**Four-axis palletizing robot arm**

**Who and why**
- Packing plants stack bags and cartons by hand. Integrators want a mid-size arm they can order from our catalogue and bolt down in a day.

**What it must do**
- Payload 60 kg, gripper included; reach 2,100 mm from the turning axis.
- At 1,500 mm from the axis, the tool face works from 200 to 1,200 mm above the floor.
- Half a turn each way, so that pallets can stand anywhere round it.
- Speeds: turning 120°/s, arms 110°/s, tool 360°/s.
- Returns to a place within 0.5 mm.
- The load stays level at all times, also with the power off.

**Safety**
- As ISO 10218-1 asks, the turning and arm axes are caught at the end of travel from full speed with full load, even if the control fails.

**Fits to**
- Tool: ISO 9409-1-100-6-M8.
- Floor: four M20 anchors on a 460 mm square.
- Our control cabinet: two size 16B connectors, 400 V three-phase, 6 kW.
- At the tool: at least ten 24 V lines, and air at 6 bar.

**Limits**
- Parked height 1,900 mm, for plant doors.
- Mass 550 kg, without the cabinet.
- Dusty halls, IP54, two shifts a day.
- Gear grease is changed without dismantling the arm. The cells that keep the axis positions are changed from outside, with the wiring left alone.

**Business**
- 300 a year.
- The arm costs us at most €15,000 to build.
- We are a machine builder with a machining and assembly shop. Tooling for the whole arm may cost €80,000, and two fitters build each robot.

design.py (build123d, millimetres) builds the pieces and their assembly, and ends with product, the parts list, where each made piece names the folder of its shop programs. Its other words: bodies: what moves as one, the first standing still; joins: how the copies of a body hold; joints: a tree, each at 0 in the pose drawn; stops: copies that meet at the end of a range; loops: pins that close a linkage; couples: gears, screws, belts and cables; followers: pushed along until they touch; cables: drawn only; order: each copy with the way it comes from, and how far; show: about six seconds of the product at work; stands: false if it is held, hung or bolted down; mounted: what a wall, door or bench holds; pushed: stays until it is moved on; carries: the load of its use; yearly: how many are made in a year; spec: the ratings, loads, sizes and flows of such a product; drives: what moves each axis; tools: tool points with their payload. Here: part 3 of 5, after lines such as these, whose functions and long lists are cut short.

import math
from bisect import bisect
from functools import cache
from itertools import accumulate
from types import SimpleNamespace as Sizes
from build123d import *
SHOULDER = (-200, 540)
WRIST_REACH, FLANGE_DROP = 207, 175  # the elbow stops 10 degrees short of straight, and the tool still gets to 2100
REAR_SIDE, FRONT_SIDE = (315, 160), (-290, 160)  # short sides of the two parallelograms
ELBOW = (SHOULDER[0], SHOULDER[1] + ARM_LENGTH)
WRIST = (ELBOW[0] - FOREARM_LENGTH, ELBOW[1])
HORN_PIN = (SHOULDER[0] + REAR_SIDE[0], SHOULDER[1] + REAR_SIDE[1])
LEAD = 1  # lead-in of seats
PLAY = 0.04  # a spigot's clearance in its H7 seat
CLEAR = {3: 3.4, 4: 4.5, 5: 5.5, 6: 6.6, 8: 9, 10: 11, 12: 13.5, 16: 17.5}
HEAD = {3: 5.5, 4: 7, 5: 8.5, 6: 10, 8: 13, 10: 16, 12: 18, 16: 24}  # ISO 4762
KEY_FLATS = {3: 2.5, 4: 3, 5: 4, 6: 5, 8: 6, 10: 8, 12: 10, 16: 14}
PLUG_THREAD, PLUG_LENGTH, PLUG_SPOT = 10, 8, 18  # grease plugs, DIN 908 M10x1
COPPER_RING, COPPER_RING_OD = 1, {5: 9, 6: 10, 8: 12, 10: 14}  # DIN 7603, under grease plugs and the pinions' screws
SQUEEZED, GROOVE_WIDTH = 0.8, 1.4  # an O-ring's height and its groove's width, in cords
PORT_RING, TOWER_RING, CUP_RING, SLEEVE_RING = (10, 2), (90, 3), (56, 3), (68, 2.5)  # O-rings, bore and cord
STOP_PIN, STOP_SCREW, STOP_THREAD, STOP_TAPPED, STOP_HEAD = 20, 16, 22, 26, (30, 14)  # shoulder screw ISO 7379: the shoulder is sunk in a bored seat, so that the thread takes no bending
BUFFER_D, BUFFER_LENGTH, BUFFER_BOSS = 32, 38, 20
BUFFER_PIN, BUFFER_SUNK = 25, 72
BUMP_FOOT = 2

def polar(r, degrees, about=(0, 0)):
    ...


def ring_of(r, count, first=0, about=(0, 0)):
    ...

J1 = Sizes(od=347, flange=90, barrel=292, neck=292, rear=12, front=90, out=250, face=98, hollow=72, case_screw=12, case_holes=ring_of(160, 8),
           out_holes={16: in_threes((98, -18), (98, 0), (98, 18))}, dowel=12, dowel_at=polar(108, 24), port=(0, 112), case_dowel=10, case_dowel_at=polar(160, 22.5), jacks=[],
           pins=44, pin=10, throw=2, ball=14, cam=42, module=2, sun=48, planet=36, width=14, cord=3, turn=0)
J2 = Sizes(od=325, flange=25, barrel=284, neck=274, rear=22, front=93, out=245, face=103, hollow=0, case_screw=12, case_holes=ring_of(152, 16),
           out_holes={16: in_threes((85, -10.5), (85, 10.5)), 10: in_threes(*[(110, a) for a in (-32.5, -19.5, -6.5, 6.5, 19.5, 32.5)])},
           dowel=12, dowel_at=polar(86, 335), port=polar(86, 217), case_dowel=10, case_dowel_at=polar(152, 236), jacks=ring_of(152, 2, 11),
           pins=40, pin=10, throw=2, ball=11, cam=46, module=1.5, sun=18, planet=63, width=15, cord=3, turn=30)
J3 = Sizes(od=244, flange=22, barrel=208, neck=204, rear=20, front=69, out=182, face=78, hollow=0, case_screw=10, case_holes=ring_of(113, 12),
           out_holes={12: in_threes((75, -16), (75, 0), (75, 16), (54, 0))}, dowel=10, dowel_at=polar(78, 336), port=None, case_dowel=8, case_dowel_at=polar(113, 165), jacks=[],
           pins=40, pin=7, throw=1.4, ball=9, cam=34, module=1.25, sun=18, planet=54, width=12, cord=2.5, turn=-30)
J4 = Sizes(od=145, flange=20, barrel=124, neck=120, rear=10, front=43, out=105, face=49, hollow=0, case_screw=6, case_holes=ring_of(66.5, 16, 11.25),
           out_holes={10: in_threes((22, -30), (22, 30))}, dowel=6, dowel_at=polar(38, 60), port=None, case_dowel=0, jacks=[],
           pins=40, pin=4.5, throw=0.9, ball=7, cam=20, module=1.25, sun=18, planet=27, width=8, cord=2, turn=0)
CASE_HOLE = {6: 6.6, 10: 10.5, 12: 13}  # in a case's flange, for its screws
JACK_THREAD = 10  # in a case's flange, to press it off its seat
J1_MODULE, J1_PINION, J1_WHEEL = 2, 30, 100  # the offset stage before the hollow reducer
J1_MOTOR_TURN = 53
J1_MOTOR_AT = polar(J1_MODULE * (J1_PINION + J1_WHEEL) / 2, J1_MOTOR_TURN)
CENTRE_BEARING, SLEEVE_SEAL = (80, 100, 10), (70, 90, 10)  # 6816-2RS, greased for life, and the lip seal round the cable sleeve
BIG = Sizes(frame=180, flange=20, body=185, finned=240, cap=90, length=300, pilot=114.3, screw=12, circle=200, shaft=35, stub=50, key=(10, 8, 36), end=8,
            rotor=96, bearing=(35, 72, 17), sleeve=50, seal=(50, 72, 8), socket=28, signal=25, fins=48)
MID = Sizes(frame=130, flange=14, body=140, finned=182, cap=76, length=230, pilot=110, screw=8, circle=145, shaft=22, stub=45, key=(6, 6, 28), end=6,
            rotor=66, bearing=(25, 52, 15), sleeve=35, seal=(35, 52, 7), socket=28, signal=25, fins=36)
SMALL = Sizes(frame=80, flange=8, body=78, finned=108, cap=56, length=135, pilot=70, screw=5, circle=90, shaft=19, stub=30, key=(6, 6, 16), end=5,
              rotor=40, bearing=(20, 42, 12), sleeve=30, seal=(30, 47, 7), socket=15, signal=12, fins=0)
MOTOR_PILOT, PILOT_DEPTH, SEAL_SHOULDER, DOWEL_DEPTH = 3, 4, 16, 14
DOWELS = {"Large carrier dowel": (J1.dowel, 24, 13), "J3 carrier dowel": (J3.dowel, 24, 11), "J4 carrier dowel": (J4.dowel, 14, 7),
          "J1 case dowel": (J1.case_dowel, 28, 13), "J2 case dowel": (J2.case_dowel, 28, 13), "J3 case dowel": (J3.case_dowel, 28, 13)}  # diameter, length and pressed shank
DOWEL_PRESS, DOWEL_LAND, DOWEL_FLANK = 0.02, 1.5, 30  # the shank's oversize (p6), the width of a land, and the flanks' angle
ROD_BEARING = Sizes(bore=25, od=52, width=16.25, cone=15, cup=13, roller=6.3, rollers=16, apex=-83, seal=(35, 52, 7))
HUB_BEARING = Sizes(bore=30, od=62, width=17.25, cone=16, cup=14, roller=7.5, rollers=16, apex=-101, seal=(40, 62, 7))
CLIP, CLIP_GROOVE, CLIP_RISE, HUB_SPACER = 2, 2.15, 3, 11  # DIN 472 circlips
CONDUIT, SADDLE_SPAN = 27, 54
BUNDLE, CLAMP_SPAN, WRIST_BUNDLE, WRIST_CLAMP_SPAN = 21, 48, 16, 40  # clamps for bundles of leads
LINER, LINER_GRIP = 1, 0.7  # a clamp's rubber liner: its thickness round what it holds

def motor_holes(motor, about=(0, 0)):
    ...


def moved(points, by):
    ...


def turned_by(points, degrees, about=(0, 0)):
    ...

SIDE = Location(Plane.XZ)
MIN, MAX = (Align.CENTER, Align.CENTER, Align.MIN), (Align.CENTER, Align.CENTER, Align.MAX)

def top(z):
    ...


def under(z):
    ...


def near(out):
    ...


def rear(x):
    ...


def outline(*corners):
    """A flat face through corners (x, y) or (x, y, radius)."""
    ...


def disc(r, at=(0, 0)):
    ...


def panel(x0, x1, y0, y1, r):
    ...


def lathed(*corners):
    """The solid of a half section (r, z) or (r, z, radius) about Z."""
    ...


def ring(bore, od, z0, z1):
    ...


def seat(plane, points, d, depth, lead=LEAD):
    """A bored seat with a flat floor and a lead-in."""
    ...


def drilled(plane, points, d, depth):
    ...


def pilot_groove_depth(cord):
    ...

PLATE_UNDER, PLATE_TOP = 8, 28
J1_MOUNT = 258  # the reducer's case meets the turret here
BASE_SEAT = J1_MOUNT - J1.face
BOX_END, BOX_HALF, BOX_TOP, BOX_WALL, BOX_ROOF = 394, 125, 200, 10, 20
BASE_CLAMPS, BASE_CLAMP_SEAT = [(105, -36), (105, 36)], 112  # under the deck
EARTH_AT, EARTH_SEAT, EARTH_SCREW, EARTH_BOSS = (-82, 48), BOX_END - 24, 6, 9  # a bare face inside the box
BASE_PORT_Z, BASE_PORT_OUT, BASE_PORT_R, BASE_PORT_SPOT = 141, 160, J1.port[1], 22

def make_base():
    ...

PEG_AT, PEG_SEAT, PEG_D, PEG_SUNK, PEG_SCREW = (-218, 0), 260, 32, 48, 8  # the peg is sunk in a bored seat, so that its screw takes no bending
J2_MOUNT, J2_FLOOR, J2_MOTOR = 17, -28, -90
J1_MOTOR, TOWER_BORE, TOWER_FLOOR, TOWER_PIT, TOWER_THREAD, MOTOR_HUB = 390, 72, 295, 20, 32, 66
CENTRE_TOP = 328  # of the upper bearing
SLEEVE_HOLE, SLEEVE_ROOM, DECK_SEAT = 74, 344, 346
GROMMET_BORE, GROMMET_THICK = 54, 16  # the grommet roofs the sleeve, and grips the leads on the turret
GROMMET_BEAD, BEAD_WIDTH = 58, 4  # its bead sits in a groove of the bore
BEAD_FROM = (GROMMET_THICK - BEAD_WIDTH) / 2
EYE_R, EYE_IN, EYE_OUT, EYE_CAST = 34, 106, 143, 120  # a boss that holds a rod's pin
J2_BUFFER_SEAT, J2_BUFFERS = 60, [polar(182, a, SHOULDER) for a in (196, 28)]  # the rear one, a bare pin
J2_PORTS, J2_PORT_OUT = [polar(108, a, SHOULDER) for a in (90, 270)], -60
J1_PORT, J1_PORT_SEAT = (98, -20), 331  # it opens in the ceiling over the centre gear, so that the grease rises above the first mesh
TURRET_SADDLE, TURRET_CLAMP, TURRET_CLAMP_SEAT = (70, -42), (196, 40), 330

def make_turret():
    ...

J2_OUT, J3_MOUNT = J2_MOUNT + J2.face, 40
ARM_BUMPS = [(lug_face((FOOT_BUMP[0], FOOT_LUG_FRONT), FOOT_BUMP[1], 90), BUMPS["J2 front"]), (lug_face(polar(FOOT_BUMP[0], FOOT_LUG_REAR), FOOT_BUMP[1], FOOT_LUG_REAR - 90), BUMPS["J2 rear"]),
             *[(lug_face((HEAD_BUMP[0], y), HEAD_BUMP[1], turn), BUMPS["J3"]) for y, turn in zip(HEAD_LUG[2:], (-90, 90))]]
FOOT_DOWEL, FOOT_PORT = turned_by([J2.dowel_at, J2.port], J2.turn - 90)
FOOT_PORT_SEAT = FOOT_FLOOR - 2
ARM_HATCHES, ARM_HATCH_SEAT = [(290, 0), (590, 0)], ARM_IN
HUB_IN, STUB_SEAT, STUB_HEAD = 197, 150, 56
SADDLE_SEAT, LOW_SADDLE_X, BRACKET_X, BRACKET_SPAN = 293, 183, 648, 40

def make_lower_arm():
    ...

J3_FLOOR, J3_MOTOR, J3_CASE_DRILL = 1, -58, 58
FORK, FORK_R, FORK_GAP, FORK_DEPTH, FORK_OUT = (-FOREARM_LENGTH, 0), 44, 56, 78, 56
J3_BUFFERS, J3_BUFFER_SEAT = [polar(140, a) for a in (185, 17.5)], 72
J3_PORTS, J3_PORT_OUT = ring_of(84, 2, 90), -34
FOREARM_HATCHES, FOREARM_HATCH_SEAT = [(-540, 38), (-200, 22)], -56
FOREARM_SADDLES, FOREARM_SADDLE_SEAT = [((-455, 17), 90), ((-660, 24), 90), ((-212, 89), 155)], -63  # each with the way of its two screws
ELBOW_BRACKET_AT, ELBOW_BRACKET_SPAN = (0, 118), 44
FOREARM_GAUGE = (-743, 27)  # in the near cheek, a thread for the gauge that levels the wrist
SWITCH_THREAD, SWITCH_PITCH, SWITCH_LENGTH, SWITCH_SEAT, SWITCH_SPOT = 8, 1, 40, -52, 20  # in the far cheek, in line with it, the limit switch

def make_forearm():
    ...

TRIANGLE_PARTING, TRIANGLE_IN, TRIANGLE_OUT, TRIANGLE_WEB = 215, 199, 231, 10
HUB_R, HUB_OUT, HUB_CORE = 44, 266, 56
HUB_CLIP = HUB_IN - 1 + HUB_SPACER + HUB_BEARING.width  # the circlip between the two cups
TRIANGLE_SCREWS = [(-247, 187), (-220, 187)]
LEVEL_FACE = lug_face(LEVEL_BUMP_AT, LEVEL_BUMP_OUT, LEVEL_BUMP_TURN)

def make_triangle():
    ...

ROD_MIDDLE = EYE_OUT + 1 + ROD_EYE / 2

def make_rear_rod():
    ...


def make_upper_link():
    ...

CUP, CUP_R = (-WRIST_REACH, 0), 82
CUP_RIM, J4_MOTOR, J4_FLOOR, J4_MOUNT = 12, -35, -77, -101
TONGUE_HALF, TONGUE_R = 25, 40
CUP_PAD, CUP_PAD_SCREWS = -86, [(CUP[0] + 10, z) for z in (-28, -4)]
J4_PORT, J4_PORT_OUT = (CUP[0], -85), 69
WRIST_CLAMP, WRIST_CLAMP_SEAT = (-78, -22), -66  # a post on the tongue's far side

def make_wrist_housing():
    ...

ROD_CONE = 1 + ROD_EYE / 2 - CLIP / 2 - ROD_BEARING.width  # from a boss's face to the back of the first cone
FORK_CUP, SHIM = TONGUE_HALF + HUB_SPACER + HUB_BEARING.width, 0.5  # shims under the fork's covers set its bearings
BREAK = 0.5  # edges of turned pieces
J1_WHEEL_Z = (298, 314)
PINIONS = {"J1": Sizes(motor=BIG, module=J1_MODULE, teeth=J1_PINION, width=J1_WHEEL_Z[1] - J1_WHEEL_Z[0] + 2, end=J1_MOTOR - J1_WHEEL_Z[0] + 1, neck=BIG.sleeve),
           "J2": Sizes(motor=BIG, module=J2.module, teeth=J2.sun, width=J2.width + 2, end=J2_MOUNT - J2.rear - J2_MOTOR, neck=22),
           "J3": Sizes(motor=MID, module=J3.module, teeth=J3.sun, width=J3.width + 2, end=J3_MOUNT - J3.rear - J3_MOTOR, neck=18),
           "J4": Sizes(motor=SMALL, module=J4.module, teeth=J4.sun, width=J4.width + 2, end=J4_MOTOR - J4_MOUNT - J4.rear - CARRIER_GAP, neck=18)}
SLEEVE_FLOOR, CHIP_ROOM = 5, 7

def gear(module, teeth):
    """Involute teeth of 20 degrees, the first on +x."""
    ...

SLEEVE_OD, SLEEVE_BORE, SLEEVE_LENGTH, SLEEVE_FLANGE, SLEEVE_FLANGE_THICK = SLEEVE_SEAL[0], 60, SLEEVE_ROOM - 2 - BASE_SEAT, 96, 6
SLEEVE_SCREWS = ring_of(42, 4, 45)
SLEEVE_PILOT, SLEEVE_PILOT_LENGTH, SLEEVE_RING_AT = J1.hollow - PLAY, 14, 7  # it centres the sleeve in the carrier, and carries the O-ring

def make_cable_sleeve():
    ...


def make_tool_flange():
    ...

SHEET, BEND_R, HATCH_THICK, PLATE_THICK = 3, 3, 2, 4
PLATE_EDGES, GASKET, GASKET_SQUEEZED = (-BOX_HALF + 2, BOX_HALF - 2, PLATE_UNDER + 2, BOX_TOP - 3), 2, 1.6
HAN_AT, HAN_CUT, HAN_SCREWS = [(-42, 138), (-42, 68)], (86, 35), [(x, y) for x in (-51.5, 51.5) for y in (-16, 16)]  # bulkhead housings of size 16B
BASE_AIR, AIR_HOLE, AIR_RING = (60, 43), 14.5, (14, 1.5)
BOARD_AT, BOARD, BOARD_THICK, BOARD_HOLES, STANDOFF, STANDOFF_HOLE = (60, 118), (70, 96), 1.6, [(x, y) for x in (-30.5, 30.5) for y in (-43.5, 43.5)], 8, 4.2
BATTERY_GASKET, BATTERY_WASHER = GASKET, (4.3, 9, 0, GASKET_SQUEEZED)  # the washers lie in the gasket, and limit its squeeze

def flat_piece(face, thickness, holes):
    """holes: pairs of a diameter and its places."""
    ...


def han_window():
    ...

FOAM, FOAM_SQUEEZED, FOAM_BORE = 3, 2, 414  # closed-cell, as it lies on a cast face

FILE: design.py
def bent(spine, half_width):
    """A strip of SHEET along x whose underside runs through the spine's corners (x, z), with bends of BEND_R."""
    ways = [(Vector(*b) - Vector(*a)).normalized() for a, b in zip(spine, spine[1:])]
    ups = [Vector(-w.Y, w.X) for w in ways]
    lifts = [ups[0], *((a + b) / (1 + a.dot(b)) for a, b in zip(ups, ups[1:])), ups[-1]]
    rising = [None, *(a.cross(b).Z > 0 for a, b in zip(ways, ways[1:])), None]
    low = [(*p, *(() if up is None else (BEND_R + SHEET * up,))) for p, up in zip(spine, rising)]
    high = [(p[0] + SHEET * n.X, p[1] + SHEET * n.Y, *(() if up is None else (BEND_R + SHEET * (not up),))) for p, n, up in zip(spine, lifts, rising)]
    return SIDE * Solid.extrude(Pos(0, 0, -half_width) * outline(*low, *high[::-1]), (0, 0, 2 * half_width))


ARM_BRACKET_SPINE, ARM_BRACKET_HALF, ARM_BRACKET_HEAD = [(-11, 0), (14, 0), (62, 12), (91, 12)], 26, 35
ARM_BRACKET_SADDLE, ARM_BRACKET_NECK = 80, 69
ARM_BRACKET_HOLES = [(0, side * BRACKET_SPAN / 2) for side in (-1, 1)]
ARM_BRACKET_SADDLE_HOLES = (top(ARM_BRACKET_SPINE[-1][1] + SHEET), [(ARM_BRACKET_SADDLE, side * SADDLE_SPAN / 2) for side in (-1, 1)])


def make_arm_bracket():
    """It lifts the conduit clear of the triangle's hub."""
    end, rise = ARM_BRACKET_SPINE[-1]
    with BuildPart() as bracket:
        add(bent(ARM_BRACKET_SPINE, ARM_BRACKET_HALF))
        extrude(Pos(0, 0, rise) * panel(ARM_BRACKET_NECK, end, -ARM_BRACKET_HEAD, ARM_BRACKET_HEAD, 6), SHEET, dir=(0, 0, 1))
        drilled(top(SHEET), ARM_BRACKET_HOLES, CLEAR[5], SHEET)
        drilled(*ARM_BRACKET_SADDLE_HOLES, CLEAR[5], SHEET)
    return bracket.part


TOP_BRACKET_AT, TOP_BRACKET_HALF = (sum(x for x, _ in TRIANGLE_SCREWS) / 2, TRIANGLE_SCREWS[0][1]), 23
TOP_BRACKET_SPINE, TOP_BRACKET_SADDLE, TOP_BRACKET_NECK = [(-9, 0), (56, 0), (56, -89)], -78, -67
TOP_BRACKET_SHELF = TOP_BRACKET_SPINE[-1][0] + SHEET
TOP_BRACKET_HOLES = [(0, TOP_BRACKET_AT[0] - x) for x, _ in TRIANGLE_SCREWS]
TOP_BRACKET_SADDLE_HOLES = (rear(TOP_BRACKET_SHELF), [(side * SADDLE_SPAN / 2, TOP_BRACKET_SADDLE) for side in (-1, 1)])


def make_top_bracket():
    """x runs up the triangle's face; the shelf turns in over the triangle."""
    with BuildPart() as bracket:
        add(bent(TOP_BRACKET_SPINE, TOP_BRACKET_HALF))
        extrude(rear(TOP_BRACKET_SHELF) * panel(-ARM_BRACKET_HEAD, ARM_BRACKET_HEAD, TOP_BRACKET_SPINE[-1][1], TOP_BRACKET_NECK, 6), SHEET, dir=(-1, 0, 0))
        drilled(top(SHEET), TOP_BRACKET_HOLES, CLEAR[5], SHEET)
        drilled(*TOP_BRACKET_SADDLE_HOLES, CLEAR[5], SHEET)
    return bracket.part


ELBOW_BRACKET_SPINE, ELBOW_BRACKET_SADDLE = [(-8, 0), (21, 0), (21, 83)], 72
ELBOW_BRACKET_SHELF = ELBOW_BRACKET_SPINE[-1][0] - SHEET
ELBOW_BRACKET_HOLES, ELBOW_BRACKET_SADDLE_HOLES = ring_of(ELBOW_BRACKET_SPAN / 2, 2, 90), ring_of(SADDLE_SPAN / 2, 2, 0, (0, ELBOW_BRACKET_SADDLE))


def make_elbow_bracket():
    """It holds the end of the conduit's loop over the servo, close to the elbow's axis; x runs down the forearm's far face"""
    with BuildPart() as bracket:
        add(bent(ELBOW_BRACKET_SPINE, ARM_BRACKET_HEAD))
        drilled(top(SHEET), ELBOW_BRACKET_HOLES, CLEAR[5], SHEET)
        drilled(rear(ELBOW_BRACKET_SPINE[-1][0]), ELBOW_BRACKET_SADDLE_HOLES, CLEAR[5], SHEET)
    return bracket.part


USER_SPINE, USER_Z, USER_FOOT_TOP, USER_RELIEF = [(-10, 0), (27, 0), (27, 104)], (-40, 80), 8, 10
USER_SOCKET, USER_SOCKET_HOLE, USER_AIR, USER_SCREWS = (58, 52), 25, (64, 2), ring_of(18, 4, 45)  # out from the pad, and height


def make_user_plate():
    """Its foot lies on the wrist's far pad; x runs forward, y up."""
    leg = USER_SPINE[-1][0]
    with BuildPart() as plate:
        add(Pos(0, sum(USER_Z) / 2) * bent(USER_SPINE, (USER_Z[1] - USER_Z[0]) / 2))
        add(Solid.make_box(60, 90, USER_RELIEF + 1, Plane((-20, USER_FOOT_TOP, -1))), mode=Mode.SUBTRACT)  # room for the servo's plugs
        drilled(top(SHEET), [(0, z) for _, z in CUP_PAD_SCREWS], CLEAR[5], SHEET)
        for d, points in ((USER_SOCKET_HOLE, [USER_SOCKET]), (AIR_HOLE, [USER_AIR]), (3, moved(USER_SCREWS, USER_SOCKET))):
            drilled(rear(leg), [(z, out) for out, z in points], d, SHEET)
    return plate.part


# ---- Bought: screws, pins, plugs, seals, bearings
def hexagon(flats, z0, z1):
    return Solid.extrude(Pos(0, 0, z0) * outline(*ring_of(flats / math.sqrt(3), 6)), (0, 0, z1 - z0))


@cache
def make_cap_screw(size, length):  # ISO 4762
    r, head = size / 2, HEAD[size] / 2
    with BuildPart() as screw:
        add(lathed((0, -length), (r - 0.5, -length), (r, 0.5 - length), (r, 0), (head, 0), (head, 0.9 * size), (head - 0.1 * size, size), (0, size)))
        add(hexagon(KEY_FLATS[size], 0.45 * size, size), mode=Mode.SUBTRACT)
    return screw.part


@cache
def make_sunk_screw(size, length):  # ISO 10642
    r, head = size / 2, 1.12 * size
    with BuildPart() as screw:
        add(lathed((0, -length), (r - 0.4, -length), (r, 0.4 - length), (r, r - head), (head, 0), (0, 0)))
        add(hexagon(KEY_FLATS[max(k for k in KEY_FLATS if k < size)], -0.45 * size, 0), mode=Mode.SUBTRACT)
    return screw.part


def make_shoulder_screw(length):  # ISO 7379
    shank, r, head, end = STOP_SCREW / 2, (STOP_PIN - PLAY) / 2, STOP_HEAD[0] / 2, length + STOP_HEAD[1]
    with BuildPart() as screw:
        add(lathed((0, -STOP_THREAD), (shank - 0.5, -STOP_THREAD), (shank, 0.5 - STOP_THREAD), (shank, 0), (r, 0), (r, length), (head, length), (head, end - 1), (head - 1, end), (0, end)))
        add(hexagon(10, end - 8, end), mode=Mode.SUBTRACT)
    return screw.part


def make_button_screw(length):  # ISO 7380 M5
    with BuildPart() as screw:
        add(lathed((0, -length), (1.9, -length), (2.5, 0.6 - length), (2.5, 0), (4.75, 0), (4.75, 0.4), (4.3, 1.1), (1.9, 2.75), (0, 2.75)))
        add(hexagon(3, 0.7, 2.75), mode=Mode.SUBTRACT)
    return screw.part


def make_lock_nut():  # ISO 7040 M5
    return hexagon(8, 0, 4.7) + lathed((0, 4.7), (3.75, 4.7), (3.75, 5.6), (3.2, 6.2), (0, 6.2)) - Solid.make_cylinder(2.5, 6.2)


def make_copper_ring(size):  # DIN 7603
    return ring(size + 0.2, COPPER_RING_OD[size], 0, COPPER_RING)


def make_shim():  # DIN 988
    return ring(50, HUB_BEARING.od - 0.2, 0, SHIM)


def make_round_ring(bore, cord):
    """An O-ring, as it is before it is squeezed."""
    return Solid.make_torus((bore + cord) / 2, cord / 2)


TERMINAL_END, TERMINAL_BARREL, TERMINAL_THICK = 19, 5.6, 1


def make_earth_terminal():
    """A bare crimp ring terminal M6; the wire leaves along x."""
    with BuildPart() as terminal:
        extrude(disc(6) + panel(0, 13, -2.4, 2.4, 0), TERMINAL_THICK, dir=(0, 0, 1))
        add(Location(rear(0)) * Pos(0, TERMINAL_BARREL / 2) * ring(TERMINAL_BARREL - 2 * TERMINAL_THICK, TERMINAL_BARREL, 12.2, TERMINAL_END))
        seat(top(TERMINAL_THICK), [(0, 0)], 6.4, TERMINAL_THICK, 0)
    return terminal.part


@cache
def make_dowel(name):
    """A diamond locating pin; its two lands look along y."""
    d, length, shank = DOWELS[name]
    r, head, slope = (d + DOWEL_PRESS) / 2, (d - PLAY) / 2, math.tan(math.radians(DOWEL_FLANK))
    tip = math.sqrt(head ** 2 - (DOWEL_LAND / 2) ** 2) + DOWEL_LAND / 2 / slope
    relief = disc(d) - outline((tip * slope, 0), (0, tip), (-tip * slope, 0), (0, -tip))
    with BuildPart() as pin:
        add(lathed((0, 0), (r - 0.5, 0), (r, 1.5), (r, shank), (head, shank), (head, length - 1.5), (head - 0.5, length), (0, length)))
        extrude(top(shank) * relief, length, dir=(0, 0, 1), mode=Mode.SUBTRACT)
    return pin.part


def make_grease_plug():  # DIN 908
    with BuildPart() as plug:
        add(lathed((0, -PLUG_LENGTH), (4.3, -PLUG_LENGTH), (5, 0.7 - PLUG_LENGTH), (5, 0), (7, 0), (7, 2.5), (6.5, 3), (0, 3)))
        add(hexagon(5, -2, 3), mode=Mode.SUBTRACT)
    return plug.part


def make_buffer():
    """A sleeve, tight on its pin."""
    bore = BUFFER_PIN / 2 - 0.2
    return lathed((bore, 0), (BUFFER_D / 2, 0, 1), (BUFFER_D / 2, BUFFER_LENGTH, 2), (bore, BUFFER_LENGTH))


def make_bump_foot(b):
    """The plate with the stud; z = 0 lies on the lug."""
    r = b.stud / 2
    return lathed((0, -b.reach), (r - BREAK, -b.reach), (r, BREAK - b.reach), (r, 0), (b.d / 2, 0), (b.d / 2, BUMP_FOOT), (0, BUMP_FOOT))


def make_bump_stop(b):
    return Solid.make_cylinder(b.d / 2, b.length - BUMP_FOOT - b.plate, top(BUMP_FOOT))


def make_bump_plate(b):
    return Solid.make_cylinder(b.d / 2, b.plate, top(b.length - b.plate))


def make_limit_switch():
    """z = 0 is its sensing face."""
    r = SWITCH_THREAD / 2
    return lathed((0, 0), (r - BREAK, 0), (r, BREAK), (r, SWITCH_LENGTH), (0, SWITCH_LENGTH))


def make_switch_nut():
    return hexagon(13, 0, 4) - Solid.make_cylinder(SWITCH_THREAD / 2, 4)


@cache
def make_lip_seal(shaft, od, w):
    """Its open side, toward the grease, is at z = w."""
    r, h = shaft / 2, (od - shaft) / 2
    case = [(0.93, 0), (1, 0.1), (1, 0.9), (0.93, 1), (0.76, 1), (0.72, 0.95), (0.72, 0.28)]
    lip = [(0.3, 0.28), (0.25, 0.42), (0.36, 0.56), (0.36, 0.88), (0.23, 0.95), (0, 0.72), (0.2, 0.28), (0.22, 0)]
    return lathed(*[(r + a * h, b * w) for a, b in case], *[(r + a * w, b * w) for a, b in lip])


def make_circlip(bore):  # DIN 472
    outer, lug = (bore + CLIP_RISE) / 2, 6.5
    with BuildPart() as clip:
        with BuildSketch():
            Circle(outer)
            with Locations((0, -0.8)):
                Circle(outer - 4, mode=Mode.SUBTRACT)
            with Locations(*[polar(outer - lug / 2 - 0.2, -90 + side * 14) for side in (-1, 1)]):
                Circle(lug / 2 - 0.3)
                Circle(1.25, mode=Mode.SUBTRACT)
            Rectangle(7, 2 * outer, align=(Align.CENTER, Align.MAX), mode=Mode.SUBTRACT)
        extrude(amount=CLIP)
    return clip.part


CUP_ANGLE, ROLLER_ANGLE = 13.9, 11.9


def make_bearing_cup(b):
    """Its back lies on z = 0; the cone's back at z = width."""
    race = [0.04 + (z - b.apex) * math.tan(math.radians(CUP_ANGLE)) for z in (0, b.cup)]
    return lathed((race[0], 0), (b.od / 2, 0, 1), (b.od / 2, b.cup), (race[1], b.cup))


def make_bearing_cone(b):
    half, lean = math.radians(CUP_ANGLE - ROLLER_ANGLE), math.radians(ROLLER_ANGLE)
    low, high = b.width - 0.87 * b.cone, b.width - 0.19 * b.cone
    r_low, r_high = [(z - b.apex) * math.tan(lean - half) + 0.05 for z in (low, high)]
    middle, long = ((low + high) / 2 - b.apex) / math.cos(lean), 0.66 * b.cone
    with BuildPart() as cone:
        add(lathed((b.bore / 2, b.width - b.cone), (r_low + 0.12 * b.roller, b.width - b.cone), (r_low + 0.12 * b.roller, low - 0.6), (r_low, low - 0.6), (r_high + 0.2, high + 0.8),
                   (r_high + 0.35 * b.roller, high + 0.8), (r_high + 0.35 * b.roller, b.width), (b.bore / 2, b.width, 1)))
        with Locations(*[Rot(0, 0, 360 * k / b.rollers) * Pos(0, 0, b.apex) * Rot(0, ROLLER_ANGLE, 0) * Pos(0, 0, middle) for k in range(b.rollers)]):
            Cone((middle - long / 2) * math.tan(half), (middle + long / 2) * math.tan(half), long)
    return cone.part


def ball_race(bore, od, w):
    return Pos(0, 0, w / 2) * Solid.make_torus((bore + od) / 4, 0.14 * (od - bore))


def make_outer_ring(bore, od, w):
    """With its row of balls, drawn as one ring"""
    return ring(od - 0.3 * (od - bore), od, 0, w) + ball_race(bore, od, w)


def make_inner_ring(bore, od, w):
    return ring(bore, bore + 0.3 * (od - bore), 0, w) - Pos(0, 0, w / 2) * Solid.make_torus((bore + od) / 4, 0.14 * (od - bore) + 0.03)


# ---- Bought: the reducers' parts, in the order of the drive: crank with its spur gear, cycloid disc, pins in the case, carrier
def inside(r):
    length = r.face + r.rear
    thick, front = round(0.19 * length), r.face - round(0.36 * length)
    back = front - 2 * thick - 0.5
    return Sizes(bore=r.out + 2 * r.ball - 4, thick=thick, front=front, back=back, discs=(back + 0.05, back + thick + 0.45), journal=round(0.55 * r.cam), deep=round(0.15 * length),
                 cranks=ring_of(r.module * (r.sun + r.planet) / 2, 3), races=(back - 0.75 * r.ball, front + 0.75 * r.ball), race=(r.out + r.ball) / 2 - 1, seal=round(0.07 * length))


def ratio(r):
    return 1 + r.pins * r.planet / r.sun


def out_thread(size):
    return 1.6 * size


def case_holes(r):
    return turned_by(r.case_holes, -r.turn)


def groove_at(r):
    """The O-ring's groove in the case's spigot: its floor's diameter, and its middle."""
    return r.barrel - 2 * SQUEEZED * r.cord, -r.rear / 2

def make_reducer_case(r):
    k, spigot, (floor, middle) = inside(r), (r.barrel - PLAY) / 2, groove_at(r)
    neck = [(r.neck / 2, r.flange), (r.neck / 2, r.front - LEAD), (r.neck / 2 - LEAD, r.front)] if r.front > r.flange else []
    with BuildPart() as case:
        add(lathed((k.bore / 2, -r.rear), (spigot - BREAK, -r.rear), (spigot, BREAK - r.rear), (spigot, 0), (r.od / 2, 0), (r.od / 2, r.flange - LEAD), (r.od / 2 - LEAD, r.flange), *neck, (k.bore / 2, r.front)))
        add(ring(floor, r.barrel + 2, middle - GROOVE_WIDTH * r.cord / 2, middle + GROOVE_WIDTH * r.cord / 2), mode=Mode.SUBTRACT)
        with Locations(*[(*p, k.back + 0.5) for p in ring_of(k.bore / 2, r.pins)]):
            Cylinder(r.pin / 2, k.front - k.back - 1, align=MIN)
        add([Pos(0, 0, z) * Solid.make_torus(k.race, r.ball / 2) for z in k.races], mode=Mode.SUBTRACT)
        seat(top(r.flange), case_holes(r), CASE_HOLE[r.case_screw], r.flange, 0)
        if r.jacks:
            seat(top(r.flange), turned_by(r.jacks, -r.turn), JACK_THREAD, r.flange, 0)
        if r.case_dowel:
            seat(top(r.flange), turned_by([r.case_dowel_at], -r.turn), r.case_dowel, r.flange, 0)
    return case.part


def make_main_bearing(r):
    """A row of angular-contact balls, drawn as one ring"""
    return Solid.make_torus(inside(r).race, r.ball / 2 - 0.02)


def make_output_seal(r):
    k = inside(r)
    return lathed((r.out / 2 - 0.9, 0.3 * k.seal), (r.out / 2 + 1.5, 0), (r.out / 2 + 2, 0.65 * k.seal), (k.bore / 2 - 1.5, 0.65 * k.seal), (k.bore / 2 - 1.5, 0), (k.bore / 2, 0), (k.bore / 2, k.seal), (r.out / 2 + 0.8, k.seal))


def make_reducer_carrier(r):
    k, flange = inside(r), (r.out - PLAY) / 2
    with BuildPart() as carrier:
        add(lathed((0, k.front), (flange, k.front), (flange, r.face - BREAK), (flange - BREAK, r.face), (0, r.face)))
        add(lathed((0, -r.rear), (flange, -r.rear), (flange, k.back), (0, k.back)))
        with Locations(*[(-x, -y, k.back) for x, y in k.cranks]):  # three posts pass through the discs
            Cylinder(r.cam / 2 - r.throw - 0.5, k.front - k.back, align=MIN)
        add([Pos(0, 0, z) * Solid.make_torus(k.race, r.ball / 2) for z in k.races], mode=Mode.SUBTRACT)
        seat(under(-r.rear), k.cranks, k.journal, r.rear + k.front + k.deep + 0.1, 0)
        seat(under(-r.rear), [(0, 0)], r.hollow or 0.6 * k.cranks[0][0], r.rear + (r.face if r.hollow else k.back), 0)
        for size, holes in r.out_holes.items():
            seat(top(r.face), holes, size, out_thread(size), 0)
        seat(top(r.face), [r.dowel_at], r.dowel, r.dowel + 2, 0)
        if r.port:
            seat(top(r.face), [r.port], 6, r.face - k.front, 0)
        if r.hollow:
            seat(under(-r.rear), [(0, 0)], CENTRE_BEARING[1], CENTRE_BEARING[2], 0)
            seat(under(CENTRE_BEARING[2] - r.rear), [(0, 0)], CENTRE_BEARING[1] - 8, 2, 0)
            seat(top(r.face), SLEEVE_SCREWS, 5, 12, 0)
    return carrier.part


def make_crank(r):
    """Its two eccentrics are drawn with their needle rollers."""
    k = inside(r)
    with BuildPart() as crank:
        extrude(Pos(0, 0, -r.rear - 1) * Rot(0, 0, 180 + 180 / r.planet) * gear(r.module, r.planet), r.width, dir=(0, 0, -1))
        with Locations((0, 0, -r.rear - 1)):
            Cylinder(k.journal / 2 - 0.02, r.rear + 1 + k.front + k.deep, align=MIN)
        with Locations(*[(side * r.throw, 0, z + 0.5) for side, z in zip((1, -1), k.discs)]):
            Cylinder(r.cam / 2 - 0.02, k.thick - 1, align=MIN)
        with Locations((0, 0, k.discs[0])):  # the collar that holds it endwise
            Cylinder(k.journal / 2 + 2, 1, align=MIN)
    return crank.part


def make_cycloid_disc(r):
    """One lobe fewer than the case has pins."""
    k, lobes, points = inside(r), r.pins - 1, []
    for i in range(13):
        t = 2 * math.pi * i / 12 / lobes
        centre = Vector(math.cos(t), math.sin(t)) * (k.bore / 2) - Vector(math.cos(r.pins * t), math.sin(r.pins * t)) * r.throw
        outward = Vector(math.cos(t), math.sin(t)) * (k.bore / 2) - Vector(math.cos(r.pins * t), math.sin(r.pins * t)) * (r.throw * r.pins)
        points.append(centre - outward.normalized() * (r.pin / 2 + 0.1))
    lobe = Edge.make_spline(points, [Vector(0, 1), Vector(*polar(1, 90 + 360 / lobes))])
    with BuildPart() as plate:
        extrude(Face(Wire([lobe.rotate(Axis.Z, 360 * i / lobes) for i in range(lobes)])), k.thick, dir=(0, 0, 1))
        seat(top(k.thick), ring_of(k.cranks[0][0], 6), r.cam, k.thick, 0)
        seat(top(k.thick), [(0, 0)], r.hollow + 8 if r.hollow else 0.6 * k.cranks[0][0], k.thick, 0)
    return plate.part


def make_centre_gear():
    """Of the hollow reducer, at its height in the robot."""
    bore, _, w = CENTRE_BEARING
    low, high = J1_MOUNT + J1.rear, CENTRE_TOP - w
    with BuildPart() as wheel:
        add([ring(SLEEVE_HOLE, bore, low - w, high + w), ring(SLEEVE_HOLE, bore + 6, low, high)])
        extrude(Pos(0, 0, low + 0.5) * gear(J1.module, J1.sun), J1.width + 1, dir=(0, 0, 1))
        extrude(Pos(0, 0, J1_WHEEL_Z[0]) * Rot(0, 0, J1_MOTOR_TURN + 180 / J1_WHEEL) * gear(J1_MODULE, J1_WHEEL), J1_WHEEL_Z[1] - J1_WHEEL_Z[0], dir=(0, 0, 1))
        seat(top(high + w), [(0, 0)], SLEEVE_HOLE, high - low + 2 * w, 0)
    return wheel.part


def make_o_ring(r):
    return make_round_ring(int(groove_at(r)[0]), r.cord)


# ---- Bought: the servos' parts
def servo_inside(m):
    w = m.bearing[2]
    return Sizes(front=-3 - w, rear=-m.body, stator=(-m.body + w + 0.08 * m.body, -3 - w - 0.08 * m.body), room=m.frame - 4 - 0.1 * m.frame, brake=(-m.finned + 6, -m.body - 5), encoder=(-m.length + 6, -m.finned - 2),
                 sockets=[(m.socket, (m.frame - 4) / 2, -m.body + 0.75 * m.socket, 0.8 * m.socket), (m.signal, m.cap / 2, -m.length + 0.7 * m.socket, 0.8 * m.signal)])


def make_servo_housing(m):
    k, flats = servo_inside(m), m.frame - 4
    half, corner = m.frame / 2, 0.06 * m.frame
    with BuildPart() as housing:
        extrude(panel(-half, half, -half, half, corner), m.flange, dir=(0, 0, -1))
        extrude(outline(*[(*p, corner) for p in ring_of(flats / 2 / math.cos(math.pi / 8), 8, 22.5)]), m.body, dir=(0, 0, -1))
        add(lathed((0, -m.length), (m.cap / 2, -m.length, 4), (m.cap / 2, -m.finned), (flats / 2 - 2, -m.finned, 0.06 * m.frame), (flats / 2 - 2, -m.body), (0, -m.body)))
        Cylinder((m.pilot - PLAY) / 2, MOTOR_PILOT, align=MIN)
        if m.fins:
            with Locations((0, 0, -m.body - 4)), PolarLocations(flats / 2 - 2, m.fins):
                Box(9, 4, m.finned, align=MAX, mode=Mode.SUBTRACT)
        for d, x, z, long in k.sockets:
            extrude(rear(x - 6) * Pos(0, z) * panel(*[side * 0.62 * d for side in (-1, 1, -1, 1)], 2), 8, dir=(1, 0, 0))
            extrude(rear(x) * disc(d / 2, (0, z)), long, dir=(1, 0, 0))
        bore, od, w = m.bearing
        add(lathed((0, MOTOR_PILOT), (bore / 2 + 0.5, MOTOR_PILOT), (bore / 2 + 0.5, -2), (od / 2 - 4, -2), (od / 2 - 4, -3), (od / 2, -3), (od / 2, k.front), (k.room / 2, k.front), (k.room / 2, k.rear + w), (od / 2, k.rear + w),
                   (od / 2, k.rear), (od / 2 - 4, k.rear), (od / 2 - 4, k.brake[1]), (0.4 * flats, k.brake[1]), (0.4 * flats, k.brake[0]), (10, k.brake[0]), (10, k.encoder[1]),
                   (m.cap / 2 - 8, k.encoder[1]), (m.cap / 2 - 8, k.encoder[0]), (0, k.encoder[0])), mode=Mode.SUBTRACT)
        seat(top(0), motor_holes(m), CLEAR[m.screw], m.flange, 0)
    return housing.part


def make_stator(m):
    """Laminations, with the winding's heads at both ends."""
    k = servo_inside(m)
    (z0, z1), head, r0, r1 = k.stator, 0.06 * m.body, m.rotor / 2 + 0.7, k.room / 2
    return lathed((r0, z0), (r0 + 2, z0), (r0 + 2, z0 - head, 2), (r1 - 4, z0 - head, 2), (r1 - 4, z0), (r1, z0), (r1, z1), (r1 - 4, z1), (r1 - 4, z1 + head, 2), (r0 + 2, z1 + head, 2), (r0 + 2, z1), (r0, z1))


def key_outline(m):
    width, _, long = m.key
    return panel(m.stub - CHIP_ROOM - 1 - long, m.stub - CHIP_ROOM - 1, -width / 2, width / 2, width / 2 - 0.1)


def make_key(m):  # DIN 6885 A
    return Solid.extrude(Plane((m.shaft / 2 - 0.6 * m.key[1], 0, 0), (0, 0, 1), (1, 0, 0)) * key_outline(m), (m.key[1], 0, 0))


def make_rotor(m):
    """Shaft, magnets, the brake's friction disc and the encoder's code disc."""
    k, r, w = servo_inside(m), m.bearing[0] / 2, m.bearing[2]
    brake, code = k.brake[1] - 5, k.encoder[1] - 5
    with BuildPart() as rotor:
        add(lathed((0, m.stub), (m.shaft / 2 - BREAK, m.stub), (m.shaft / 2 - 0.01, m.stub - BREAK), (m.shaft / 2 - 0.01, -2.5), (r, -2.5), (r, k.front), (r + 3, k.front), (r + 3, k.stator[1]), (m.rotor / 2, k.stator[1]),
                   (m.rotor / 2, k.stator[0]), (r + 3, k.stator[0]), (r + 3, k.rear + w), (r, k.rear + w), (r, brake), (0.33 * m.frame, brake), (0.33 * m.frame, brake - 4), (6, brake - 4),
                   (6, code), (m.cap / 2 - 14, code), (m.cap / 2 - 14, code - 1.5), (0, code - 1.5)))
        add(make_key(m), mode=Mode.SUBTRACT)
        seat(top(m.stub), [(0, 0)], m.end, 2.4 * m.end, 0)
    return rotor.part


def make_brake(m):
    """Pressure plate, armature and coil round the friction disc, which runs free while the coil is fed."""
    (z0, z1), r0, r1 = servo_inside(m).brake, m.bearing[0] / 2 + 3, 0.4 * (m.frame - 4)
    return lathed((r0, z0), (r1, z0), (r1, z1), (r0, z1), (r0, z1 - 4.8), (0.33 * m.frame + 1, z1 - 4.8), (0.33 * m.frame + 1, z1 - 9.2), (r0, z1 - 9.2))


def make_encoder(m):
    """Its board and reading head face the code disc."""
    (z0, z1), r = servo_inside(m).encoder, m.cap / 2 - 8
    with BuildPart() as encoder:
        add(lathed((0, z1 - 11), (r, z1 - 11), (r, z1), (r - 3, z1), (r - 3, z1 - 9), (0, z1 - 9)))
        with Locations((r - 12, 0, z1 - 9)):
            Box(8, 8, 1.8, align=MIN)
    return encoder.part


# ---- Bought: plugs, sockets and fittings
def plug_outlet(d):
    """Where the lead leaves an angled plug of that thread: along its axis, and aside."""
    return 2.35 * d, -2.2 * d


def make_angled_plug(d):
    """z = 0 is the mouth of its coupling nut; the lead leaves toward -y."""
    along, aside = plug_outlet(d)
    nut, body = 0.64 * d, 0.52 * d
    ribs = [(nut - 0.05 * d * (k % 4 > 1), d * (0.1 + 0.18 * ((k + 1) // 2))) for k in range(1, 12)]
    with BuildPart() as plug:
        add(lathed((d / 2, 0), (nut, 0), (nut, 0.28 * d), *ribs[1:], (body, 1.2 * d), (body, along - 0.6 * d), (0, along - 0.6 * d), (0, 0.45 * d), (d / 2, 0.45 * d)))
        revolve(Pos(0, 0, along - 0.6 * d) * disc(body), Axis((0, -0.6 * d, along - 0.6 * d), (1, 0, 0)), 90)
        add(Pos(0, -0.6 * d, along) * Rot(90, 0, 0) * lathed((0, 0), (body, 0), (body, 0.3 * d), (0.42 * d, 0.3 * d), (0.42 * d, 0.6 * d), (0, 0.6 * d)))
    return plug.part


def make_plug_boot(d):
    along, aside = plug_outlet(d)
    return Pos(0, -1.2 * d, along) * Rot(90, 0, 0) * lathed((0, 0), (0.36 * d, 0), (0.26 * d, -aside - 1.2 * d), (0, -aside - 1.2 * d))


HAN_BACK, HAN_GASKET, HAN_FLANGE = 12, 1.5, 4
HAN_SEAT = PLATE_THICK + SQUEEZED * HAN_GASKET


def han_flange_outline():
    return panel(-56.5, 56.5, -21.5, 21.5, 4)


def make_han_gasket():
    return flat_piece((han_flange_outline() - han_window()).face(), HAN_GASKET, [(4, HAN_SCREWS)])


POWER_CONTACTS = [(4.5, moved([(x, y) for x in (-3.5, 3.5) for y in (-6, 6)], (at, 0))) for at in (-5, 12, 29)] + [(3, [(x, y) for x in (-29, -22) for y in (-9, -3, 3, 9)])]
SIGNAL_CONTACTS = [(2.5, [(6 * (i - 5.5), 4 * (k - 2.5)) for i in range(12) for k in range(6)])]


def make_han_socket(contacts):
    """contacts: pairs of a diameter and its places."""
    with BuildPart() as housing:
        extrude(han_flange_outline(), HAN_FLANGE, dir=(0, 0, 1))
        extrude(panel(-46.5, 46.5, -21, 21, 5), 29, dir=(0, 0, 1))
        extrude(Pos(0, 0, 10) * panel(-42, 42, -17, 17, 3), 20, dir=(0, 0, 1), mode=Mode.SUBTRACT)
        extrude(Pos(0, 0, 24) * panel(-38, 38, -13.5, 13.5, 2), 24 + HAN_BACK, dir=(0, 0, -1))  # the contact insert
        for d, points in contacts:
            seat(top(24), points, d, 10, 0)
        seat(top(HAN_FLANGE), HAN_SCREWS, CLEAR[4], HAN_FLANGE, 0)
    return housing.part


def make_han_lever():
    """Swung open, as no hood is on."""
    cheek = outline((-7, 9, 4), (12, 9, 4), (30, 16, 3), (30, 32, 3), (10, 30, 8), (-7, 22, 4))
    with BuildPart() as lever:
        for x in (-47.7, 46.5):
            extrude(rear(x) * cheek, 1.2, dir=(1, 0, 0))
        extrude(rear(-47) * panel(25, 29.5, 21, 31, 2), 94, dir=(1, 0, 0))
    return lever.part


def make_user_socket():
    """A flanged round socket with its plug on."""
    with BuildPart() as plug:
        extrude(panel(-16.5, 16.5, -16.5, 16.5, 3), 3, dir=(0, 0, 1))
        add(lathed((0, -14), (12, -14), (12, 8), (14.5, 8), (14.5, 24), (13, 25), (10, 48), (10, 52), (7.5, 52), (7.5, 49), (8.5, 49), (8.5, 46), (0, 46)))
        seat(top(3), USER_SCREWS, CLEAR[3], 3, 0)
    return plug.part


def make_user_boot():
    return lathed((0, 46), (8.5, 46), (8.5, 49), (7.5, 49), (7.5, 52), (7, 80, 2), (0, 80))


BACKSHELL = (-14, -40)  # its ends, behind the socket's flange


def make_user_backshell():
    """It shuts the socket's back, and its gland grips the lead."""
    start, end = BACKSHELL
    return lathed((0, start), (12, start), (12, start - 12), (8, start - 17), (7, start - 17), (7, end, 2), (0, end)) + hexagon(15, end + 3, start - 18)


def make_air_union():
    with BuildPart() as union:
        add(hexagon(19, 0, 6))
        add(lathed((3, -22), (7, -22), (7, 6), (8.5, 6), (8.5, 16), (6, 16), (6, 20), (3, 20)))
        seat(top(20), [(0, 0)], 6, 42, 0)
        add(ring(AIR_RING[0], 17.6, 0, SQUEEZED * AIR_RING[1]), mode=Mode.SUBTRACT)
    return union.part


def make_air_nut():
    return hexagon(19, 0, 5) - Solid.make_cylinder(7, 5)


# Two bundles pass through J1, each 21 across: a lead's diameter, and its place in its bundle
ARM_LEADS = {"J3 power": (9, -4.2, 4.2), "J3 signal": (7, 3.6, 6), "J4 power": (7, -6, -3.6), "J4 signal": (6, 1.8, -0.2), "user": (7, 0, -7), "air": (6, 6.1, -4.4), "limit": (4, 8.5, -0.1)}
TURRET_LEADS = {"J1 power": (10, 0, 5), "J1 signal": (7, -7, 0), "J2 power": (10, 0, -5), "J2 signal": (7, 7, 0)}
ARM_BUNDLE, TURRET_BUNDLE, GROMMET_SPREAD, GROMMET_GRIP = (7, -10), (-13, 4), 1.2, 0.6
GROMMET_HOLES = {lead: (d, x + GROMMET_SPREAD * u, y + GROMMET_SPREAD * v) for (x, y), leads in ((ARM_BUNDLE, ARM_LEADS), (TURRET_BUNDLE, TURRET_LEADS)) for lead, (d, u, v) in leads.items()}


def make_sleeve_grommet():
    with BuildPart() as grommet:
        Cylinder(GROMMET_BORE / 2 + 0.5, GROMMET_THICK, align=MIN)
        chamfer(grommet.edges().filter_by(GeomType.CIRCLE), LEAD)
        add(ring(GROMMET_BORE, GROMMET_BEAD + 1, BEAD_FROM, BEAD_FROM + BEAD_WIDTH))
        for d, *at in GROMMET_HOLES.values():
            seat(top(GROMMET_THICK), [at], d - GROMMET_GRIP, GROMMET_THICK, 0)
    return grommet.part


POST, POST_THREAD, POST_BARREL, POST_HEX, POST_HEAD, POST_GROOVE = PLATE_THICK + STANDOFF, 5, 4.2, 4.8, 0.9, 0.35


def make_standoff():
    """Self-clinching and blind, so that the cover stays shut."""
    with BuildPart() as standoff:
        with BuildSketch():
            RegularPolygon(POST_HEX / 2, 6, major_radius=False)
        extrude(amount=POST_HEAD)
        Cylinder(POST_BARREL / 2 - 0.2, POST_HEAD + POST_GROOVE, align=MIN)  # the groove that the cover's metal flows into
        with Locations((0, 0, POST_HEAD + POST_GROOVE)):
            Cylinder(POST_BARREL / 2, POST - POST_HEAD - POST_GROOVE, align=MIN)
        chamfer(standoff.edges().sort_by(Axis.Z)[-1], 0.2)
        with Locations((0, 0, POST)):
            Cylinder(1.5, 2 * POST_THREAD, mode=Mode.SUBTRACT)
    return standoff.part


SADDLE_THICK, SADDLE_WIDTH, LINER_LIP = 2, 14, 1.5
LINER_RIBS, LINER_RIB = (-4, 0, 4), 1.2  # they lie in the conduit's corrugations


def make_saddle(d, span):
    """What it holds passes along y."""
    r, end = d / 2 + LINER, span / 2 + 7
    out = r + SADDLE_THICK
    band = outline((-end, 0), (-r, 0, 3), (-r, 2 * r, r - 0.1), (r, 2 * r, r - 0.1), (r, 0, 3), (end, 0), (end, SADDLE_THICK), (out, SADDLE_THICK, 1), (out, r + out, out - 0.1), (-out, r + out, out - 0.1), (-out, SADDLE_THICK, 1), (-end, SADDLE_THICK))
    with BuildPart() as saddle:
        add(SIDE * Solid.extrude(Pos(0, 0, -SADDLE_WIDTH / 2) * band, (0, 0, SADDLE_WIDTH)))
        extrude(panel(-end, end, -SADDLE_WIDTH / 2 - 0.1, SADDLE_WIDTH / 2 + 0.1, 6), 40, dir=(0, 0, 1), mode=Mode.INTERSECT)
        seat(top(SADDLE_THICK), ring_of(span / 2, 2), CLEAR[5], SADDLE_THICK, 0)
    return saddle.part


def make_liner(d, ribs=()):
    """A saddle's slit rubber bush, with a lip on each side of the band."""
    r, bore, half = d / 2 + LINER, d - 2 * LINER_GRIP, SADDLE_WIDTH / 2
    arch, lip = [outline((-w, 0), (w, 0), (w, r + w, w - 0.1), (-w, r + w, w - 0.1)) for w in (r, r + LINER_LIP)]
    with BuildPart() as liner:
        extrude(near(0) * arch, half, both=True)
        for side in (-1, 1):
            extrude(near(side * half) * lip, LINER_LIP, dir=(0, -side, 0))
        extrude(near(0) * disc(bore / 2, (0, r)), SADDLE_WIDTH, both=True, mode=Mode.SUBTRACT)
        for at in ribs:
            add(SIDE * Pos(0, r) * ring(bore - 2 * LINER_RIB, d, at - LINER_RIB / 2, at + LINER_RIB / 2))
    return liner.part


# ---- Where things stand in the robot
FLIP = Rot(180, 0, 0)
ARM_AT, ELBOW_AT, WRIST_AT = SIDE * Pos(*SHOULDER) * Rot(0, 0, 90), SIDE * Pos(*ELBOW), Pos(WRIST[0], 0, WRIST[1])
FRONT_PIN, REAR_PIN, EAR_PIN = moved([FRONT_SIDE, REAR_SIDE], ELBOW) + moved([FRONT_SIDE], WRIST)
J1_AT = Pos(0, 0, J1_MOUNT) * FLIP
J2_AT = SIDE * Pos(*SHOULDER, J2_MOUNT) * Rot(0, 0, J2.turn)
J3_AT = ELBOW_AT * Pos(0, 0, J3_MOUNT) * Rot(0, 0, J3.turn)
J4_AT = WRIST_AT * Pos(*CUP, J4_MOUNT) * FLIP
REDUCERS = {"J1": (J1, J1_AT), "J2": (J2, J2_AT), "J3": (J3, J3_AT), "J4": (J4, J4_AT)}
M1 = Pos(*J1_MOTOR_AT, J1_MOTOR) * FLIP
M2 = SIDE * Pos(*SHOULDER, J2_MOTOR)
M3 = ELBOW_AT * Pos(0, 0, J3_MOTOR) * Rot(0, 0, -90)
M4 = WRIST_AT * Pos(*CUP, J4_MOTOR) * Rot(0, 0, 90) * FLIP
P1, P2, P3, P4 = M1 * Rot(0, 0, 180 - J1_MOTOR_TURN), M2 * Rot(0, 0, J2.turn), M3 * Rot(0, 0, 90 + J3.turn), M4 * Rot(0, 0, 90)  # the rotors, each with a tooth in mesh
FLANGE_AT = WRIST_AT * Pos(*CUP, -FLANGE_DROP)
PIVOTS = [SIDE * Pos(*HORN_PIN, EYE_OUT), SIDE * Pos(*REAR_PIN, HUB_IN) * FLIP, SIDE * Pos(*EAR_PIN, EYE_OUT), SIDE * Pos(*FRONT_PIN, HUB_IN) * FLIP]  # z = 0 on the pin's boss, +z into the rod
ROD_CLIP = ROD_CONE + ROD_BEARING.width
ROD_BEARINGS = [at * place for at in PIVOTS for place in (Pos(0, 0, ROD_CLIP) * FLIP, Pos(0, 0, ROD_CLIP + CLIP))]
FORK_SIDES = [SIDE * Pos(*WRIST), SIDE * Pos(*WRIST) * FLIP]
HUB_BEARINGS = [ELBOW_AT * Pos(0, 0, HUB_CLIP) * FLIP, ELBOW_AT * Pos(0, 0, HUB_CLIP + CLIP)] + [at * Pos(0, 0, FORK_CUP) * FLIP for at in FORK_SIDES]
COVERS = [ELBOW_AT * Pos(0, 0, HUB_OUT)] + [at * Pos(0, 0, FORK_OUT) for at in FORK_SIDES]
BUFFERS = [SIDE * Pos(*at, J2_BUFFER_SEAT) for at in J2_BUFFERS] + [ELBOW_AT * Pos(*at, J3_BUFFER_SEAT) for at in J3_BUFFERS]
HATCHES = [ARM_AT * Pos(*at, ARM_HATCH_SEAT) * FLIP for at in ARM_HATCHES] + [ELBOW_AT * Pos(*at, FOREARM_HATCH_SEAT) * FLIP for at in FOREARM_HATCHES]
PLATE_AT, FLOOR_COVER_AT = Location(rear(BOX_END + GASKET_SQUEEZED)), Location(under(PLATE_UNDER - FOAM_SQUEEZED))
BATTERY_SEAT = PLATE_AT * Pos(*BOARD_AT, PLATE_THICK)
BATTERY_AT = BATTERY_SEAT * Pos(0, 0, BATTERY_WASHER[-1])
BOARD_PLACE = BATTERY_AT * Pos(0, 0, -STANDOFF) * FLIP
ARM_BRACKET_AT = ARM_AT * Pos(BRACKET_X, 0, SADDLE_SEAT)
TOP_BRACKET = ELBOW_AT * Pos(*TOP_BRACKET_AT, TRIANGLE_OUT) * Rot(0, 0, 90)
ELBOW_BRACKET = ELBOW_AT * Pos(*ELBOW_BRACKET_AT, FOREARM_SADDLE_SEAT) * FLIP * Rot(0, 0, 90)
USER_AT = WRIST_AT * Location(Plane((CUP_PAD_SCREWS[0][0], -CUP_PAD, 0), (-1, 0, 0), (0, 1, 0)))
USER_FACE = USER_AT * Location(Plane((USER_SPINE[-1][0], 0, 0), (0, 0, -1), (1, 0, 0)))
USER_SOCKET_AT, USER_AIR_AT = [USER_FACE * Pos(-out, z) for out, z in (USER_SOCKET, USER_AIR)]
SADDLES = [Pos(*TURRET_SADDLE, DECK_SEAT), ARM_AT * Pos(LOW_SADDLE_X, 0, SADDLE_SEAT) * Rot(0, 0, 90), ARM_BRACKET_AT * Pos(ARM_BRACKET_SADDLE, 0, ARM_BRACKET_SPINE[-1][1] + SHEET) * Rot(0, 0, 90),
           TOP_BRACKET * Location(rear(TOP_BRACKET_SHELF)) * Pos(0, TOP_BRACKET_SADDLE), *[ELBOW_AT * Pos(*at, FOREARM_SADDLE_SEAT) * Rot(0, 0, turn) * FLIP for at, turn in FOREARM_SADDLES],
           ELBOW_BRACKET * Location(Plane((ELBOW_BRACKET_SHELF, 0, ELBOW_BRACKET_SADDLE), (0, 1, 0), (-1, 0, 0)))]
LEAD_CLAMPS = [Pos(*at, BASE_CLAMP_SEAT) * Rot(0, 0, 90) * FLIP for at in BASE_CLAMPS] + [Pos(*TURRET_CLAMP, TURRET_CLAMP_SEAT)]
GREASE_PLUGS = [Location(near(BASE_PORT_OUT)) * Pos(0, BASE_PORT_Z), Pos(*J1_PORT, J1_PORT_SEAT), *[SIDE * Pos(*at, J2_PORT_OUT) * FLIP for at in J2_PORTS], ARM_AT * Pos(*FOOT_PORT, FOOT_PORT_SEAT),
                *[ELBOW_AT * Pos(*at, J3_PORT_OUT) * FLIP for at in J3_PORTS], WRIST_AT * SIDE * Pos(*J4_PORT, J4_PORT_OUT), WRIST_AT * SIDE * Pos(*J4_PORT, -J4_PORT_OUT) * FLIP]
PEG = Pos(*PEG_AT, PEG_SEAT + PEG_SUNK) * FLIP
BUMP_PLACES = {"J2 front": [ARM_AT * Location(ARM_BUMPS[0][0])], "J2 rear": [ARM_AT * Location(ARM_BUMPS[1][0])], "J3": [ARM_AT * Location(plane) for plane, _ in ARM_BUMPS[2:]],
               "Levelling": [ELBOW_AT * Location(LEVEL_FACE)]}
WRIST_CLAMP_AT = WRIST_AT * SIDE * Pos(*WRIST_CLAMP, WRIST_CLAMP_SEAT) * Rot(0, 0, 90) * FLIP
SLEEVED_PINS = (1, 3, 4)
STUB_AT = ELBOW_AT * Pos(0, 0, STUB_SEAT) * Rot(0, 0, 90)
SWITCH_AT = ELBOW_AT * Pos(*FOREARM_GAUGE, -TONGUE_HALF - 1) * FLIP
PINION_ENDS = [at * Pos(0, 0, PINIONS[axis].end) for axis, at in zip(PINIONS, (P1, P2, P3, P4))]
PORT_RINGS = [Pos(0, -BASE_PORT_R, BASE_SEAT), ARM_AT * Pos(*FOOT_PORT, J2_OUT) * FLIP]
EARTH = Location(rear(EARTH_SEAT)) * Pos(*EARTH_AT) * Rot(0, 0, 90)
CAST_SADDLES, BRACKET_SADDLES = (1, 2, 5, 6, 7), (3, 4, 8)
SADDLE_HOLES, CLAMP_HOLES = ring_of(SADDLE_SPAN / 2, 2), ring_of(CLAMP_SPAN / 2, 2)


def plugs_on(at, m, spins):
    """The power plug and the encoder plug of a servo."""
    return [at * Location(Plane((x + long - 0.45 * d, 0, z), (0, 0, -1), (1, 0, 0))) * Rot(0, 0, spin) for (d, x, z, long), spin in zip(servo_inside(m).sockets, spins)]


LARGE_PLUGS, LARGE_SIGNAL_PLUGS = zip(plugs_on(M1, BIG, (-90, -55)), plugs_on(M2, BIG, (0, 0)), plugs_on(M3, MID, (0, 0)))
SMALL_PLUGS, SMALL_SIGNAL_PLUGS = zip(plugs_on(M4, SMALL, (180, 180)))


def each(at, points, z=0):
    return [at * Pos(*p, z) for p in points]


def on(places, piece):
    return [place * piece for place in places]


def crank_places(r, at):
    return on(each(at, inside(r).cranks), make_crank(r))


def disc_places(r, at):
    return on([at * Rot(0, 0, turn) * Pos(r.throw, 0, z) for turn, z in zip((0, 180), inside(r).discs)], make_cycloid_disc(r))


def main_bearings(r, at):
    return on([at * Pos(0, 0, z) for z in inside(r).races], make_main_bearing(r))


def motor_bearings(m, *places):
    return [at * Pos(0, 0, z) for at in places for z in (servo_inside(m).front, servo_inside(m).rear)]


def case_screws(r, at, length, holes=None):
    return on(each(at, holes or case_holes(r), r.flange), make_cap_screw(r.case_screw, length))


def motor_screws(m, length, *places):
    return on([p * FLIP for at in places for p in each(at, motor_holes(m), -m.flange)], make_cap_screw(m.screw, length))


def radial(point, z):
    """A place whose x points away from the axis."""
    return Pos(*point, z) * Rot(0, 0, math.degrees(math.atan2(point[1], point[0])))


def out_dowel(r, at):
    return at * radial(r.dowel_at, r.face - r.dowel - 2)


def pilot_ring(at, size):
    return at * Pos(0, 0, pilot_groove_depth(size[1]) - size[1] / 2) * make_round_ring(*size)


def input_seal(m, at):
    return at * Pos(0, 0, m.stub - m.seal[2]) * make_lip_seal(*m.seal)


ZERO_AT = J4_AT * Pos(0, 0, J4.flange) * Rot(0, 0, 180)
CENTRE_BEARINGS = [Pos(0, 0, J1_MOUNT + J1.rear - CENTRE_BEARING[2]), Pos(0, 0, CENTRE_TOP - CENTRE_BEARING[2])]

if __name__ == "__main__":
    assembly = Compound(children=[
        make_base(),  # Base-1
        make_turret(),  # Turret-1
        ARM_AT * make_lower_arm(),  # Lower arm-1
        ELBOW_AT * make_forearm(),  # Forearm-1
        ELBOW_AT * make_triangle(),  # Triangle-1
        SIDE * Pos(*HORN_PIN, ROD_MIDDLE) * Rot(0, 0, 90) * make_rear_rod(),  # Rear rod-1
        SIDE * Pos(*EAR_PIN, ROD_MIDDLE) * make_upper_link(),  # Upper link-1
        WRIST_AT * make_wrist_housing(),  # Wrist housing-1
        FLANGE_AT * make_tool_flange(),  # Tool flange-1
        J1_AT * make_reducer_case(J1),  # J1 reducer case-1
        J1_AT * make_reducer_carrier(J1),  # J1 reducer carrier-1
        *crank_places(J1, J1_AT),  # J1 crank
        *disc_places(J1, J1_AT),  # J1 cycloid disc
        *main_bearings(J1, J1_AT),  # J1 main bearing
        J1_AT * Pos(0, 0, J1.front - inside(J1).seal) * make_output_seal(J1),  # J1 output seal-1
        J1_AT * Pos(0, 0, groove_at(J1)[1]) * make_o_ring(J1),  # J1 O-ring-1
        J2_AT * make_reducer_case(J2),  # J2 reducer case-1
        J2_AT * make_reducer_carrier(J2),  # J2 reducer carrier-1
        *crank_places(J2, J2_AT),  # J2 crank
        *disc_places(J2, J2_AT),  # J2 cycloid disc
        *main_bearings(J2, J2_AT),  # J2 main bearing
        J2_AT * Pos(0, 0, J2.front - inside(J2).seal) * make_output_seal(J2),  # J2 output seal-1
        J2_AT * Pos(0, 0, groove_at(J2)[1]) * make_o_ring(J2),  # J2 O-ring-1
        J3_AT * make_reducer_case(J3),  # J3 reducer case-1
        J3_AT * make_reducer_carrier(J3),  # J3 reducer carrier-1
        *crank_places(J3, J3_AT),  # J3 crank
        *disc_places(J3, J3_AT),  # J3 cycloid disc
        *main_bearings(J3, J3_AT),  # J3 main bearing
        J3_AT * Pos(0, 0, J3.front - inside(J3).seal) * make_output_seal(J3),  # J3 output seal-1
        J3_AT * Pos(0, 0, groove_at(J3)[1]) * make_o_ring(J3),  # J3 O-ring-1
        J4_AT * make_reducer_case(J4),  # J4 reducer case-1

        J4_AT * make_reducer_carrier(J4),  # J4 reducer carrier-1
        *crank_places(J4, J4_AT),  # J4 crank
        *disc_places(J4, J4_AT),  # J4 cycloid disc
        *main_bearings(J4, J4_AT),  # J4 main bearing
        J4_AT * Pos(0, 0, J4.front - inside(J4).seal) * make_output_seal(J4),  # J4 output seal-1
        J4_AT * Pos(0, 0, groove_at(J4)[1]) * make_o_ring(J4),  # J4 O-ring-1
        make_centre_gear(),  # J1 centre gear-1
        *on(CENTRE_BEARINGS, make_outer_ring(*CENTRE_BEARING)),  # Centre bearing outer ring
        *on(CENTRE_BEARINGS, make_inner_ring(*CENTRE_BEARING)),  # Centre bearing inner ring
        Pos(0, 0, BASE_SEAT) * make_cable_sleeve(),  # Cable sleeve-1
        *on(each(J1_AT, SLEEVE_SCREWS, J1.face + SLEEVE_FLANGE_THICK), make_cap_screw(5, 16)),  # Sleeve screw
        Pos(0, 0, BASE_SEAT + SLEEVE_RING_AT) * make_round_ring(*SLEEVE_RING),  # Sleeve O-ring-1
        pilot_ring(M1, TOWER_RING),  # J1 servo O-ring-1
        pilot_ring(M4, CUP_RING),  # J4 servo O-ring-1
